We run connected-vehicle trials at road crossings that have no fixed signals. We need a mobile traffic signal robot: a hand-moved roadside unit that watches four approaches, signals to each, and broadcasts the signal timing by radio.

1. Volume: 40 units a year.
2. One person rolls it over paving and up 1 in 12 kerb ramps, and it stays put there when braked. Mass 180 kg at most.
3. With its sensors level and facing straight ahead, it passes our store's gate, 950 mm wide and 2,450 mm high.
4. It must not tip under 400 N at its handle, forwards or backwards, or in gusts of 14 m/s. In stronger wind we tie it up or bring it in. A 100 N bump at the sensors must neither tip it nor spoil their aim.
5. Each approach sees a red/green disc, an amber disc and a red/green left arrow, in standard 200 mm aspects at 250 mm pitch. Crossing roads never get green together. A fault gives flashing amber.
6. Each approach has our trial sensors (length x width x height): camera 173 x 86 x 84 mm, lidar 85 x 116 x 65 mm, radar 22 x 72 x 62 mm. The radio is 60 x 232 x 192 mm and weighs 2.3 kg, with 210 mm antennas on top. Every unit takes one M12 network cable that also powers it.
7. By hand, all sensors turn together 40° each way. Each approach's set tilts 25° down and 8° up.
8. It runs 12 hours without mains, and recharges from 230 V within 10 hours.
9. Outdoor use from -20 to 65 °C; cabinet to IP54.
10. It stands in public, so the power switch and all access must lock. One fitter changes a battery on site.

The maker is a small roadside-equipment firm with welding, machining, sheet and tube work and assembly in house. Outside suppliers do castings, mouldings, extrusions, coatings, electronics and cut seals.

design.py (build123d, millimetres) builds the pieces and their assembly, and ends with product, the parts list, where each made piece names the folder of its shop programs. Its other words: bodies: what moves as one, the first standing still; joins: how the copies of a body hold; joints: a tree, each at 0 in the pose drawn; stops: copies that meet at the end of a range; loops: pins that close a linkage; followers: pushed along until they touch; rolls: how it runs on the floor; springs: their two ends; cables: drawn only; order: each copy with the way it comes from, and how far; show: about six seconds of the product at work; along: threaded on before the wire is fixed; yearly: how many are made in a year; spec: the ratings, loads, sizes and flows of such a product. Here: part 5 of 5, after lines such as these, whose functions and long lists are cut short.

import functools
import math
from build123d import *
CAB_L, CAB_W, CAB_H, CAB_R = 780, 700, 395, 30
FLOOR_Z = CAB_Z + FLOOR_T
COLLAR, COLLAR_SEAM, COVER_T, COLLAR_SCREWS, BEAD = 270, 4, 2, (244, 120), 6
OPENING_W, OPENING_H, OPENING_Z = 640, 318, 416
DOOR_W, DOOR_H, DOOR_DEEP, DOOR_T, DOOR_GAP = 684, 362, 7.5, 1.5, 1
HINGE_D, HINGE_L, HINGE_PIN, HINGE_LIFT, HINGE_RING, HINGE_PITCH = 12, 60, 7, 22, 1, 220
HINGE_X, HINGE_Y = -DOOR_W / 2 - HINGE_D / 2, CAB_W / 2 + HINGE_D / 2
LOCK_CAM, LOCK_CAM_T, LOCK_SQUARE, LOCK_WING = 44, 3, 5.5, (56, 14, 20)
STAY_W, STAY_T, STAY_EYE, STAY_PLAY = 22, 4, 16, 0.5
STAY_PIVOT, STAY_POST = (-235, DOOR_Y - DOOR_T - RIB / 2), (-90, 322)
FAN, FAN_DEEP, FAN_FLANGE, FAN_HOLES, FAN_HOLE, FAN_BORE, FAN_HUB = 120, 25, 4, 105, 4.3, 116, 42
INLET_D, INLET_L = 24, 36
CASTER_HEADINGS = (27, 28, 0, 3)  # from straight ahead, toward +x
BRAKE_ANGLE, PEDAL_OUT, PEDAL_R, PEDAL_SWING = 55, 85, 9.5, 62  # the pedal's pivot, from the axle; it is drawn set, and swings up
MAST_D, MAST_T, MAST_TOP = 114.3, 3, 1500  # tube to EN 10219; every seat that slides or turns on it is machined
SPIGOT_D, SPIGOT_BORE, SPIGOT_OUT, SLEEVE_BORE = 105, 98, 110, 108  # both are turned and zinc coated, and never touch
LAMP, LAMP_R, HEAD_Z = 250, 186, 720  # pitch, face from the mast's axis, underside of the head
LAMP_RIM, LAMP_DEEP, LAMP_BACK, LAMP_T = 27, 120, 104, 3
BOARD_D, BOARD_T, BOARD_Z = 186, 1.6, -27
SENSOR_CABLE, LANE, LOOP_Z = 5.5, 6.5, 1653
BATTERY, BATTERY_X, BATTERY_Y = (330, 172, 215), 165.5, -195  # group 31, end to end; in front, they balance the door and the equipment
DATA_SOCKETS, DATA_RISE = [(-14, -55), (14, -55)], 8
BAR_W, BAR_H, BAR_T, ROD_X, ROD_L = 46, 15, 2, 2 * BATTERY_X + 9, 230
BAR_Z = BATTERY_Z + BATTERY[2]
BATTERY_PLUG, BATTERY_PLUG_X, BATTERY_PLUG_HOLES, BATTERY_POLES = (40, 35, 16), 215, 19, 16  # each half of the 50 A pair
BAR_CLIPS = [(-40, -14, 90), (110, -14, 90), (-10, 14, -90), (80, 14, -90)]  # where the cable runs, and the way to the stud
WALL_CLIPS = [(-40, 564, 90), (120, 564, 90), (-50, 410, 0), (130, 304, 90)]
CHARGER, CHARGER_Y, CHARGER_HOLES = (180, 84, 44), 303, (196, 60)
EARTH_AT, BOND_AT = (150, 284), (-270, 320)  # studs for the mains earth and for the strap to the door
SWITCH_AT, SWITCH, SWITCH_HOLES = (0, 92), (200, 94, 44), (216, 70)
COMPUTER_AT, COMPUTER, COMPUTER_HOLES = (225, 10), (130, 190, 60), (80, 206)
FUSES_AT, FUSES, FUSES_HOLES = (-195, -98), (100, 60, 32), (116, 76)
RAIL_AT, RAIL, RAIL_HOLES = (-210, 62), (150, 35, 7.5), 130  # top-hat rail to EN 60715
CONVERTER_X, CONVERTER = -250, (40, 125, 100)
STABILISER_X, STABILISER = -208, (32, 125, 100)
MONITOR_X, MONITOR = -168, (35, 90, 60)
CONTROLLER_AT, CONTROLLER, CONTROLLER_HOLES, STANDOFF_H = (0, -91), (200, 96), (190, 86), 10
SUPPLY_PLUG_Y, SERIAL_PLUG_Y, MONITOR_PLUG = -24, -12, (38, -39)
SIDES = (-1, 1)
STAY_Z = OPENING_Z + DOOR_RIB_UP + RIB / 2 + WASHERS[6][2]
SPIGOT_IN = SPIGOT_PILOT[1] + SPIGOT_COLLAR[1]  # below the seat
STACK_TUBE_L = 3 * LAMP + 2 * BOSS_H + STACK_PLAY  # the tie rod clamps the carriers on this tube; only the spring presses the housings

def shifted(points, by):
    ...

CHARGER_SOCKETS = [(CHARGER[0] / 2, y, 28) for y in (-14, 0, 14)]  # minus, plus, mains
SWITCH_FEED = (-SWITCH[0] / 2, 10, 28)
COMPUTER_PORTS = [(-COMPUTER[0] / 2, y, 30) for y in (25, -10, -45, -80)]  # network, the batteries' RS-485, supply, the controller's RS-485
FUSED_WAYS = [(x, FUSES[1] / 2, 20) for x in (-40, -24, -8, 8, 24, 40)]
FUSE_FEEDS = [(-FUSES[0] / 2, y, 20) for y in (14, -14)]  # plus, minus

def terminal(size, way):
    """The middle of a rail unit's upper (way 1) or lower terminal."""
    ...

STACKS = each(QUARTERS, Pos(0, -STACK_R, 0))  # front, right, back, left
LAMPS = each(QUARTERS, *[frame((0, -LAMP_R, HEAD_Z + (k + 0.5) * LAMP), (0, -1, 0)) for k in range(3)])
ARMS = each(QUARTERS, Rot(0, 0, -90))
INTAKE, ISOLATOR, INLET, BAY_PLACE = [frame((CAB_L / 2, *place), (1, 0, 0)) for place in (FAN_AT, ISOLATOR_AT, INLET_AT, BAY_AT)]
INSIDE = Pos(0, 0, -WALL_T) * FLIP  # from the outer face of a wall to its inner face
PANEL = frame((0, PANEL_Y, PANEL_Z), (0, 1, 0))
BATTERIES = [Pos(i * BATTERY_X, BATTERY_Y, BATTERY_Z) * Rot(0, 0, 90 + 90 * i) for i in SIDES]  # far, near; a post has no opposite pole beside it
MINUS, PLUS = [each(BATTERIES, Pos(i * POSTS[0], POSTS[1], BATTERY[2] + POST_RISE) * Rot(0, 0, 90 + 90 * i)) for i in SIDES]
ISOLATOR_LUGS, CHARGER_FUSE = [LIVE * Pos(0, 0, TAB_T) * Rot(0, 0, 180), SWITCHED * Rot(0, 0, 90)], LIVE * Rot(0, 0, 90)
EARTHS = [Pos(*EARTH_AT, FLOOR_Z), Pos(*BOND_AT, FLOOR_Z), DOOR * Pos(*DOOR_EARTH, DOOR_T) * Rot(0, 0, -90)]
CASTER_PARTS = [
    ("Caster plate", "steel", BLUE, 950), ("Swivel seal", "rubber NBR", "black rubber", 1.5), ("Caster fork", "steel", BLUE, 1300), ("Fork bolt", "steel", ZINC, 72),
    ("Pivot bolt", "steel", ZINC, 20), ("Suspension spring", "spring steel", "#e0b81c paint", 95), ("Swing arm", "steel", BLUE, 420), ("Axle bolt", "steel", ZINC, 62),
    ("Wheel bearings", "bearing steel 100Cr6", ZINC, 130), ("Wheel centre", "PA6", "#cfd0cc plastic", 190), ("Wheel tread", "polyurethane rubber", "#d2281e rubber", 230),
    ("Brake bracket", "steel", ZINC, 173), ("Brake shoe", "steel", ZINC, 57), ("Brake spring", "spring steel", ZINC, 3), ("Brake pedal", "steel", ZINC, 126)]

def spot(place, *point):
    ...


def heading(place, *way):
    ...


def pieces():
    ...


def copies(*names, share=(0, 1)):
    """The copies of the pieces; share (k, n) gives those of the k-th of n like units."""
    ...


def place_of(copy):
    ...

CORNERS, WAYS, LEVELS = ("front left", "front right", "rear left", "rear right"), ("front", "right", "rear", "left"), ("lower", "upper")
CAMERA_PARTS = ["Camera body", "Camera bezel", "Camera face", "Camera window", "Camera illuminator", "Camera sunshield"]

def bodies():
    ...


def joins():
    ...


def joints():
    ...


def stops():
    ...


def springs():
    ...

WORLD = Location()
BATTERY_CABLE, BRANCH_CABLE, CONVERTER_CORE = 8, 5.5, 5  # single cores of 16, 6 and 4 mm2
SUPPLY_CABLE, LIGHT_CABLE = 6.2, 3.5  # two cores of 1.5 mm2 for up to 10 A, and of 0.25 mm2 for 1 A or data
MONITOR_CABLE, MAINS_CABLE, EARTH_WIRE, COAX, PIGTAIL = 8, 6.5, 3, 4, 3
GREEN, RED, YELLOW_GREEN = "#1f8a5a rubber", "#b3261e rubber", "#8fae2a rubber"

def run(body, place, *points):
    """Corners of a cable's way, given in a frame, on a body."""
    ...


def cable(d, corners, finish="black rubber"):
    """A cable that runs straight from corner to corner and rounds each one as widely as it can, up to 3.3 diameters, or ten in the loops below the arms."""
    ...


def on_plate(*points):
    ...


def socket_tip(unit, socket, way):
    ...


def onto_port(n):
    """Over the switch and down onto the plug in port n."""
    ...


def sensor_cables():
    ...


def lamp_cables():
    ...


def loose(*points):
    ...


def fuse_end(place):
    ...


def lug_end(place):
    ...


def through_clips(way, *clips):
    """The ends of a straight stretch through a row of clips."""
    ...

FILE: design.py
def battery_cables():
    (far_plus, near_plus), (far_minus, near_minus) = [fuse_end(post) for post in PLUS], [lug_end(post) for post in MINUS]
    plus, minus, middle = BATTERY_Y + BATTERY_POLES / 2, BATTERY_Y - BATTERY_POLES / 2, BAR_Z + BAR_T + BATTERY_PLUG[2] / 2
    low, high, rear, out, over = middle - 3, middle + 3, BATTERY_PLUG_X, BATTERY_PLUG_X + 2 * BATTERY_PLUG[0], middle + 36
    (live, switched), charge = [lug_end(lug) for lug in ISOLATOR_LUGS], fuse_end(CHARGER_FUSE)
    feed, back = [spot(PANEL, *socket_tip(FUSES_AT, socket, (-1, 0))) for socket in FUSE_FEEDS]
    to_minus, to_plus, mains = [socket_tip((0, CHARGER_Y), (x, y, FLOOR_Z + z), (1, 0)) for x, y, z in CHARGER_SOCKETS]
    (_, far_data), (near_data, link) = [[spot(battery, x, y, BATTERY[2] + DATA_RISE) for x, y in DATA_SOCKETS] for battery in BATTERIES]
    port, inlet = socket_tip(COMPUTER_AT, COMPUTER_PORTS[1], (-1, 0)), spot(INLET, 0, 0, -INLET_L)
    leads, supplies = copies("Lead clip"), copies("Supply clip")
    corner, floor = through_clips((0, 0, -1), supplies[2])[-1], through_clips((-1, 0, 0), leads[4])
    return [
        cable(BRANCH_CABLE, loose(far_plus, (-125, *far_plus[1:]), (-125, plus, high + 10), *through_clips((1, 0, 0), *leads[2:4]), (180, plus, low), (rear, plus, low)), RED),
        cable(BRANCH_CABLE, loose(near_plus, (115, *near_plus[1:]), (140, plus, high + 12), (190, plus, high), (rear, plus, high)), RED),
        cable(BRANCH_CABLE, loose(far_minus, (-235, *far_minus[1:]), (-190, minus, high + 14), *through_clips((1, 0, 0), *leads[:2]), (180, minus, low), (rear, minus, low))),
        cable(BRANCH_CABLE, loose(near_minus, (230, *near_minus[1:]), (160, near_minus[1], high + 14), (160, minus, high + 12), (198, minus, high), (rear, minus, high))),
        cable(BATTERY_CABLE, loose((out, plus, middle), (318, plus, middle), (340, plus, over), (346, -120, over + 20), *through_clips((0, 1, 0), *supplies[:2]),
                                   (live[0], 170, live[2]), live), RED),
        cable(BATTERY_CABLE, loose((out, minus, middle), (320, minus, middle), (362, minus, over - 6), (362, WALL_CLIPS[2][0], over - 6), *through_clips((0, 0, -1), supplies[2]),
                                   (*corner[:2], back[2]), *through_clips((0, 1, 0), supplies[3]), (370, *back[1:]), back)),
        cable(BATTERY_CABLE, loose(switched, (*switched[:2], 390), (320, *feed[1:]), feed), RED),
        cable(BRANCH_CABLE, loose(charge, (*charge[:2], 415), (335, floor[0][1], 380), (335, *floor[0][1:]), *floor, (140, *to_plus[1:]), to_plus), RED),
        cable(BRANCH_CABLE, loose(to_minus, (170, *to_minus[1:]), (back[0] - 7, 280, back[2]), (back[0] - 7, back[1] + 6, back[2]))),
        cable(LIGHT_CABLE, loose(far_data, (*far_data[:2], over + 3), (*link[:2], over + 3), link)),
        cable(LIGHT_CABLE, loose(near_data, (*near_data[:2], over + 13), (-88, -90, 500)) + on_plate((88, -6, -120), (88, -6, port[2]), (120, *port[1:]), port)),
        cable(MAINS_CABLE, loose(inlet, (320, *inlet[1:]), (290, mains[1], inlet[2] - 10), *through_clips((-1, 0, 0), "Mains clip-1"), (135, *mains[1:]), mains)),
        cable(EARTH_WIRE, loose((*inlet[:2], inlet[2] - 7), (325, inlet[1], inlet[2] - 7), (215, EARTH_AT[1], FLOOR_Z + 36), spot(EARTHS[0], 18, 0, 4.5)), YELLOW_GREEN),
        cable(EARTH_WIRE, run("cabinet", EARTHS[1], (18, 0, 4.5), (75, 0, 4.5), (85, 0, 75), (10, 15, 90)) + run("door", EARTHS[2], (45, 0, 14), (18, 0, 4.5)), YELLOW_GREEN)]


def plate_cables():
    ways = [socket_tip(FUSES_AT, socket, (0, 1)) for socket in FUSED_WAYS]
    network, _, power, serial = [socket_tip(COMPUTER_AT, socket, (-1, 0)) for socket in COMPUTER_PORTS]
    units = ((CONVERTER_X, CONVERTER), (STABILISER_X, STABILISER), (MONITOR_X, MONITOR))
    below, above = [[(x, RAIL_AT[1] + terminal(size, way)[1], terminal(size, way)[2]) for x, size in units] for way in SIDES]
    switch_feed, fan = socket_tip(SWITCH_AT, SWITCH_FEED, (-1, 0)), spot(INTAKE * INSIDE, 0, FAN / 2 - 0.2, FAN_DEEP / 2)
    board_x, board_z = CONTROLLER[0] / 2 - 3, STANDOFF_H + BOARD_T + 5
    supply_y, serial_y, (monitor_x, monitor_y) = CONTROLLER_AT[1] + SUPPLY_PLUG_Y, CONTROLLER_AT[1] + SERIAL_PLUG_Y, shifted([MONITOR_PLUG], CONTROLLER_AT)[0]

    def fused(k, x, depth):
        """From a way of the fuse block, out to a depth in front of the plate."""
        return on_plate(ways[k], (ways[k][0], ways[k][1] + 22, ways[k][2]), (x, ways[k][1] + 22, depth))

    def to_unit(k, end, aside=0):
        return fused(k, end[0] + aside, end[2]) + on_plate((end[0] + aside, *end[1:]))

    return [
        cable(CONVERTER_CORE, to_unit(0, below[0], -8)),
        cable(CONVERTER_CORE, to_unit(1, below[0], 8), RED),
        cable(SUPPLY_CABLE, to_unit(2, below[1])),
        cable(LIGHT_CABLE, fused(3, ways[3][0], 118) + loose((372, 320, 400), (*fan[:2], fan[2] - 40), fan)),
        cable(LIGHT_CABLE, to_unit(4, below[2])),
        cable(SUPPLY_CABLE, fused(5, ways[5][0], 60) + on_plate((100, power[1], 60), (120, *power[1:]), power)),
        cable(SUPPLY_CABLE, on_plate(above[0], (above[0][0], 176, above[0][2]), (-140, 176, switch_feed[2]), (-140, *switch_feed[1:]), switch_feed)),
        cable(SUPPLY_CABLE, on_plate(above[1], (above[1][0], 158, above[1][2]), (-132, 158, above[1][2]), (-132, 40, above[1][2]), (-122, supply_y, board_z), (-board_x, supply_y, board_z))),
        cable(MONITOR_CABLE, on_plate(above[2], (above[2][0], 148, above[2][2]), (-116, 148, 70), (-116, monitor_y, 70), (monitor_x, monitor_y, 70), (monitor_x, monitor_y, board_z + 4))),
        cable(SENSOR_CABLE, on_plate(network, (122, *network[1:]), (122, *onto_port(13)[0][1:]), *onto_port(13)), GREEN),
        cable(LIGHT_CABLE, on_plate(serial, (130, *serial[1:]), (112, serial_y, board_z), (board_x, serial_y, board_z)))]


# ================================================================ order of assembly
ABOVE, BELOW, REAR = (0, 0, 1), (0, 0, -1), (0, 1, 0)


def put(names, travel, way=ABOVE, share=(0, 1)):
    """Steps that put in copies (or all of a piece's share) along a way of their own frame; those that come the same way go together."""
    steps = {}
    for copy in copies(names, share=share) if isinstance(names, str) else names:
        steps.setdefault(tuple(v + 0.0 for v in heading(place_of(copy), *way)), []).append(copy)
    return [{"put": together, "from": list(direction), "travel": travel} for direction, together in steps.items()]


def singly(name, travel, way=ABOVE, share=(0, 1)):
    return [step for copy in copies(name, share=share) for step in put([copy], travel, way)]


def first(*names, share=(0, 1)):
    return [{"put": copies(*names, share=share)}]


def moved(what, *path, place=WORLD):
    """A step with several straight moves, from the place outward."""
    return [{"put": what, "path": [heading(place, *move) for move in path]}]


def by_door(together, lift):
    """Copies on the floor, which are lifted and taken out by the door."""
    return moved(together, (0, 0, lift), (0, CAB_W, 0))


def built(name, steps, *path, place=WORLD):
    """A group that is built aside and then put in by the path."""
    return [{"group": name, "steps": steps}] + (moved([f"@{name}"], *path, place=place) if path else [{"put": [f"@{name}"]}])


def clip_parts(name):
    """The copies on the battery bar, on the wall and on the floor."""
    every, bar, wall = copies(name), len(BAR_CLIPS), len(WALL_CLIPS)
    return every[:bar], every[bar:bar + wall], every[bar + wall:]


def cabinet_order():
    frame_steps = (first("Floor beam") + put("Cross beam", 40, (0, 1, 0)) + put("Mast bed", 20) + put("Battery tray", 40) + put("Sled keeper", 10)
                   + put("Plate lug", 50, (0, 1, 0), (0, 2)) + put("Weld nut", 20))
    deck = (first("Deck") + put("Collar nut", 10) + put("Deck beam", 40, (0, -1, 0)) + put("Deck trimmer", 40, (0, -1, 0))
            + put("Plate lug", 50, (0, 1, 0), (1, 2)) + put("Stay lug", 20, BELOW))
    _, wall_studs, floor_studs = clip_parts("Clip stud")
    wall = first("Cabinet wall") + put(wall_studs, 15, BELOW) + put("Cover nut", 10)
    handle = first("Handle") + put("Handle plug", 30, BELOW) + put("Handle seal", 10, BELOW)
    return (first("Floor") + put(floor_studs, 15, BELOW) + put("Caster pad", 20) + put("Caster nut", 20) + built("frame", frame_steps, (0, 0, 40)) + put(copies("Earth stud")[:2], 60)
            + built("wall", wall, (0, 0, CAB_H)) + put("Rear wall", 60, REAR) + built("deck", deck, (0, 0, 90)) + put("Hinge pin half", 20)
            + put("Drain plug", 15, BELOW) + built("handle", handle, (0, 0, 30)) + put("Handle screw", 60))


def caster_order(k):
    caster = copies(*[name for name, *_ in CASTER_PARTS], share=(k, 4))
    bolts = copies("Caster bolt", share=(k, 4))
    if k < 2:  # the front forks stand turned, so each pair of bolts comes in from its own side of the swivel
        bolted = [step for n, i in enumerate(SIDES) for step in moved(bolts[n::2], (0, 0, -35), (0, i * CAB_W, 0))]
    else:
        bolted = put(bolts, 35)
    return moved(caster, (0, 0, -20)) + put("Caster lock washer", 10, ABOVE, (k, 4)) + bolted


def equipment_order():
    out = (0, CAB_W, 0)
    mast = (first("Mast foot") + put("Mast tube", 20) + put("Mast gusset", 50, (1, 0, 0)) + put(["Head carrier-1"], MAST_TOP - HEAD_Z + 40)
            + put("Mast spigot", SPIGOT_IN + 10) + put("Mast exit grommet", 30, REAR) + put("Mast entry grommet", 15))
    collar = [step for copy in copies("Mast collar") for step in moved([copy], (0, 0, 3), (0, COLLAR / 2, 0), place=place_of(copy))]
    (_, *washers), (_, *nuts) = clip_parts("Clip washer"), clip_parts("Clip nut")
    clips = [step for on_wall, on_floor in ((copies("Supply clip"), copies("Lead clip", "Mains clip")[len(BAR_CLIPS):]), washers, nuts)
             for step in moved(on_wall, (-150, 0, 0), (0, 0, -20), out) + by_door(on_floor, 60)]
    return (clips + moved(copies("Isolator body", "Isolator knob", "Isolator lock"), (70, 0, 0)) + put("Isolator nut", 65)
            + [step for name in ("Charger fuse", "Isolator lug", "Stud nut") for step in moved(copies(name), (-70, 0, 0), out)]
            + put("Mains inlet", 45) + put("Inlet nut", 45)
            + moved(copies("Fan frame", "Fan rotor"), (-110, 0, 0), (0, 0, -60), out) + put(["Vent grille-1"], 20) + put("Fan screw", 45) + put("Fan guard", 15) + put("Fan nut", 15)
            + put("Collar gasket", 20) + built("mast", mast, (0, 0, CAB_H)) + put("Foot bolt", CAB_H) + put("Collar spacer", 20) + collar + put("Collar washer", 20)
            + put("Collar screw", 20) + [{"put": copies("Collar bead"), "in_place": "poured"}] + by_door(copies("Earth lug")[:2], 90) + by_door(copies("Earth nut")[:2], 90)
            + by_door(copies("Charger"), 60) + put("Charger screw", 20) + by_door(copies("Charger nut"), 60))


def plate_order():
    plate = (first("Equipment plate") + put("Unit nut", 10) + put("Standoff nut", 10) + put("Window grommet", 15)
             + put("Network switch", 30) + put("Computer", 30) + put("Fuse block", 30) + put("Unit screw", 70)
             + put("Rail", 20) + put("Rail screw", 20) + [step for name in ("Conflict monitor", "Stabiliser", "Converter") for step in put(name, 20)]
             + put("Standoff", 20) + put("Controller board", 20) + put("Controller screw", 20))
    return built("equipment plate", plate, (0, CAB_W, 0)) + put("Plate screw", 150)


def battery_order():
    """The sled is loaded, wired and clamped on the bench, and slid in through the right wall; the bar goes on only when the posts are covered."""
    bar = (first("Battery bar") + put("Plug stud", 30, BELOW) + put(clip_parts("Clip stud")[0], 15, BELOW) + put("Battery plug", 30) + put("Plug nut", 15)
           + [step for name in ("Lead clip", "Clip washer", "Clip nut") for step in put(clip_parts(name)[0], 20)])
    sled = (first("Battery sled") + put("Battery rod nut", 10) + put("Sled stop nut", 10) + put("Sled nut", 10) + put("Battery rod", 15) + put("Battery", 40)
            + put("Main fuse", 15) + put("Battery lug", 15) + put("Terminal lock washer", 15) + put("Terminal screw", 25) + put("Terminal boot", 40)
            + built("battery bar", bar, (0, 0, 40)) + put("Battery bar nut", 20))
    screws = [step for copy, i in zip(copies("Sled stop screw"), SIDES)  # by the door, before the equipment plate bars the arm's way
              for step in moved([copy], (0, -15 * i, 0), (0, 0, 60), (0, CAB_W / 2 - 40 - place_of(copy).position.Y, 0), (60, 0, 0), (0, 90, 0))]
    return (built("battery sled", sled, (CAB_L, 0, 0)) + screws + plate_order() + moved(copies("Supply plug"), (10, 0, 0), (0, 0, 20), (150, 0, 0))
            + put("Cover gasket", 20) + put("Cover spacer", 20) + put("Battery cover", 20) + put("Cover screw", 20) + put("Sled screw", 20))


def signal_head_order():
    steps = []
    for k, way in enumerate(WAYS):
        share, (lower, upper) = (k, 4), copies("End boss", share=(k, 4))
        stack = ([{"put": [lower]}] + put("Lower stack pin", 30, ABOVE, share) + put("Stack tube", 30, ABOVE, share)
                 + singly("Lamp housing", STACK_TUBE_L, (0, 1, 0), share) + put("Stack seal", 30, ABOVE, share) + put([upper], 30)
                 + put("Upper stack pin", 30, BELOW, share) + put("Stack spring", 30, ABOVE, share) + put("Wire way cap", 15, ABOVE, share) + put("Wire way grommet", 15, ABOVE, share)
                 + put("Lamp entry grommet", 15, BELOW, share) + put("Lamp blanking grommet", 15, BELOW, share)
                 + put("Terminal strip", LAMP_DEEP, ABOVE, share) + put("Strip screw", LAMP_DEEP, ABOVE, share))
        steps += built(f"{way} stack", stack, (0, 0, 8), (0, -150, 0), place=STACKS[k])
    steps += put(["Head carrier-2"], 160) + put("Tie rod", 850)
    for name in ("Tie rod washer", "Tie rod nut"):
        steps += [step for k, copy in enumerate(copies(name)) for step in moved([copy], (0, 0, 30 * SIDES[k % 2]), (0, -CAB_W / 2, 0), place=STACKS[k // 2])]
    for k, lamp in reversed(list(enumerate(LAMPS))):  # the lowest of a stack last, as its terminals take all three leads
        share, kind = (k, len(LAMPS)), ("Disc", "Amber", "Arrow")[k % 3]
        name = f"{WAYS[k // 3]} {kind.lower()} lamp"
        outer, inner = copies("Lens gasket", share=share)
        cup = first("Lamp cup", share=share) + put(f"{kind} lamp board", 30, ABOVE, (k // 3, 4)) + put("Board screw", 30, ABOVE, share) + put([inner], 15)
        front = (first("Lamp door", share=share) + put("Visor", 25, ABOVE, share) + put("Visor screw", 15, ABOVE, share)
                 + put([outer], 15, BELOW) + put("Lens", 50, BELOW, share) + built(f"{name} cup", cup, (0, 0, -20), place=lamp) + put("Cup screw", 40, ABOVE, share)
                 + put("Lamp door gasket", 50, BELOW, share) + put("Lamp plug", 15, ABOVE, share))
        steps += built(name, front, (0, 0, 60), place=lamp) + put("Lamp door screw", 25, ABOVE, share)
    return steps


def sensor_head_order():
    hub = first("Pan sleeve") + put("Clamp pad", 15) + put("Stop pad", 15) + put("Hub floor", 15) + put("Hub box", 15) + put("Hub rim", 15)
    steps = put("Thrust washer", SPIGOT_OUT + 10) + [{"put": copies("Guide band"), "in_place": "wound"}] + built("hub", hub, (0, 0, SPIGOT_OUT + 10))
    steps += put("Stop lock washer", 10) + put("Pan stop screw", 20) + put("Pan lock nut", 15) + put("Pan clamp screw", 30)
    for k, way in enumerate(WAYS):
        share = (k, 4)
        arm = (first("Arm flange", share=share) + put("Sensor arm", 15, ABOVE, share) + put("Arm cap", 15, ABOVE, share) + put("Arm gusset", 30, (0, 1, 0), share)
               + put("Tilt saddle", 15, ABOVE, share) + put("Tilt shim", 15, ABOVE, share) + put("Arm grommet", 15, ABOVE, share) + put("Flange grommet", 15, BELOW, share))
        steps += built(f"{way} arm", arm, (20, 0, 0), place=ARMS[k]) + put("Arm lock washer", 10, ABOVE, share) + put("Arm screw", 20, ABOVE, share)
    lid = first("Hub lid") + put("Antenna post", 15) + put("Post cap", 15) + put("Lid gland", 15)
    radio = first("Radio unit") + put("Radio bracket", 20, (1, 0, 0)) + put("Radio screw", 20)
    steps += (put("Lid gasket", 15) + put("Lid spacer", 15) + built("lid", lid, (0, 0, 20)) + built("radio", radio, (0, 0, 20), (-60, 0, 0)) + put("Lid screw", 30)
              + put("Timing antenna", 15) + put("Rod antenna", 15) + moved(copies("Satellite stem", "Satellite antenna"), (0, 0, 20))
              + [step for k, i in enumerate(SIDES) for step in moved(copies("Long antenna", "Antenna sleeve", share=(k, 2)), (0, 0, -10), (0, i * CAB_W / 2, 0))])
    for k, way in enumerate(WAYS):
        share = (k, 4)
        radar = first("Radar bracket", share=share) + put("Radar", 15, (1, 0, 0), share) + put("Radar screw", 15, ABOVE, share)
        tray = (first("Sensor tray", share=share) + put(copies("Tilt cradle", "Tilt cheek", share=share), 15, BELOW) + built(f"{way} radar", radar, (60, 0, 0), place=ARMS[k])
                + put("Tray screw", 15, ABOVE, share) + moved(copies(*CAMERA_PARTS, share=share), (0, 0, 15))
                + moved(copies("Lidar body", "Lidar window", share=share), (0, 0, 15)) + put("Sensor screw", 20, ABOVE, share))
        steps += built(f"{way} tray", tray, (0, 0, 70)) + put("Tilt washer", 10, ABOVE, share) + put("Tilt screw", 25, ABOVE, share) + put("Tilt nut", 15, ABOVE, share)
    return steps + put("Sensor plug", 10) + put("Network plug", 10) + [{"put": copies("Cable tie"), "in_place": "tied"}]

def door_order():
    stay = first("Door stay") + put("Stay pin", 35) + put("Stay washer", 35, BELOW)
    door = (first("Service door") + put("Door rib", 30, (0, 1, 0)) + put("Hinge socket half", 20, (1, 0, 0)) + put(["Earth stud-3"], 20)
            + built("stay", stay, (0, 0, 25), (0, -60, 0)) + [{"put": copies("Split pin"), "in_place": "opened"}] + put("Door seal", 20)
            + put(["Earth lug-3"], 20) + put(["Earth nut-3"], 20) + put(["Vent grille-2"], 20) + put("Vent screw", 25) + put("Vent nut", 15)
            + [step for k in range(2) for step in moved(copies("Lock barrel", "Lock plug", share=(k, 2)), (0, 25, 0))] + put("Lock nut", 20))
    hung = {"put": ["@door"], "turn": {"at": [HINGE_X, HINGE_Y, OPENING_Z], "axis": [0, 0, 1], "angle": 90}, "path": [[0, 0, HINGE_LIFT + 2], [0, 60, 0]]}
    opened = {"aside": {copy: [0, DOOR_W, 0] for copy in bodies()["door"] + copies("Lock plug", "Door stay")}}
    cams = [step for copy, i in zip(copies("Lock cam"), SIDES) for step in moved([copy], (0, -12, 0), (0, 0, -i * LOCK_CAM), (0, 90, 0))]
    cams += moved(copies("Cam screw"), (0, -15, 0), (-40, 0, 0), (0, 90, 0))
    post = [step for name in ("Stay post", "Stay screw") for step in moved(copies(name), (0, 0, -35), (0, 90, 0))]
    return put("Hinge ring", HINGE_LIFT + 5, (0, 1, 0)) + [{"group": "door", "steps": door}, hung] + [step | opened for step in post + cams]


def all_of(names, joint, value):
    return {f"{name} {joint}": value for name in names}


product = {
    "name": "Mobile traffic signal robot",
    "yearly": 40,
    "pieces": pieces(),
    "bodies": bodies(),
    "joins": joins(),
    "joints": joints(),
    "stops": stops(),
    "loops": [{"between": ["door stay", "cabinet"], "type": "slot", "at": [*STAY_POST, STAY_Z + STAY_T / 2], "axis": [0, 0, 1], "along": heading(place_of("Door stay-1"), 1, 0, 0)}],
    "springs": springs(),
    "followers": [{"joint": f"{corner} shoe", "between": [f"Brake shoe-{k + 1}", f"Brake pedal-{k + 1}"], "toward": 1} for k, corner in enumerate(CORNERS)],
    "rolls": {"along": [0, 1, 0], "wheels": [[f"{corner} wheel", f"Wheel tread-{k + 1}"] for k, corner in enumerate(CORNERS)]},
    # Battery rail: two 12.8 V 150 Ah batteries in parallel, each by 6 mm2 through a 40 A fuse on its post to the sled's plug,
    #   then by 16 mm2 through the isolator to the fuse block; 15 A in use, so 12 hours take 60% of the charge.
    #   Its ways: converter 20 A (4 mm2), stabiliser 10 A and computer 7.5 A (1.5 mm2), fan and conflict monitor 1 A.
    #   The computer reads both batteries' charge by RS-485, and warns by radio when it is low.
    # 48 V rail: converter, 2.2 A of 4.2, to the PoE switch, which feeds and reads four cameras, four lidars, four radars and the radio, one cable each.
    #   The radio reads the satellite antenna by a coaxial lead; the computer hangs on the switch's last port.
    # 12 V lamp rail: stabiliser, 8 A, to the controller board. Each face has three feeds (amber, red, green) with a 1.5 A fuse each, and five returns
    #   with a self-protected low-side switch each; an eight-core trunk takes them to its terminal strip, and a plugged lead to each lamp. A lit aspect takes 0.35 A.
    #   The computer commands it by RS-485. A changeover relay gives the green feed to one road only. The conflict monitor reads all twenty returns
    #   and the four feeds by a cable of its own; on crossing greens, a dead red, a silent controller or a flat battery it drops two force-guided relays in series,
    #   either of which cuts all reds and greens; a timer then flashes the four ambers by their feed and their returns.
    # Mains, for charging only: 230 V 1.5 A from the fused inlet to the charger, and its earth wire to a stud on the floor; a strap bonds the door.
    #   The charger's 20 A go by 6 mm2 through a 25 A fuse to the isolator's battery side: switched off, a shift's 180 Ah are back in 9 hours.
    # A cable of several cores is drawn as one
    "cables": sensor_cables() + lamp_cables() + battery_cables() + plate_cables(),
    "order": cabinet_order() + [step for k in range(4) for step in caster_order(k)] + equipment_order() + battery_order()
    + signal_head_order() + sensor_head_order() + door_order(),
    "show": [
        {"move": all_of(CORNERS, "brake", PEDAL_SWING), "seconds": 0.4},
        {"move": {f"{corner} swivel": -turn for corner, turn in zip(CORNERS, CASTER_HEADINGS)}, "seconds": 0.3},
        {"move": {"roll": 200, **all_of(CORNERS[2:], "suspension", 2)}, "seconds": 0.7},
        {"move": {"roll": 400, **all_of(CORNERS[2:], "suspension", 0), **all_of(CORNERS[:2], "suspension", 2)}, "seconds": 0.7},
        {"move": {**all_of(CORNERS, "swivel", 70), **all_of(CORNERS, "suspension", 0)}, "seconds": 0.7},
        {"move": all_of(CORNERS, "brake", 0), "seconds": 0.5},
        {"move": {"pan": 35}, "seconds": 1},
        {"move": {"pan": 0, **all_of(WAYS, "tilt", 20)}, "seconds": 1},
        {"move": {"isolator lock": 90}, "seconds": 0.2},
        {"move": {"isolator": 90}, "seconds": 0.3},
        {"move": {"isolator lock": 0}, "seconds": 0.2},
        {"light": True, "seconds": 1}],
    "spec": {
        "grams": 140000,
        "volts": 12.8, "watts": 190, "run_hours": 12, "use": "outdoor", "celsius": [-20, 65],
        "ip": 54,  # of the vented cabinet; the LED modules and the sensors are sealed
        "hot": {battery: 15 for battery in copies("Battery")},  # their heaters switch off here
        "loads": [{"on": "Handle-1", "newtons": 400, "way": [0, 1, 0]}]},
}
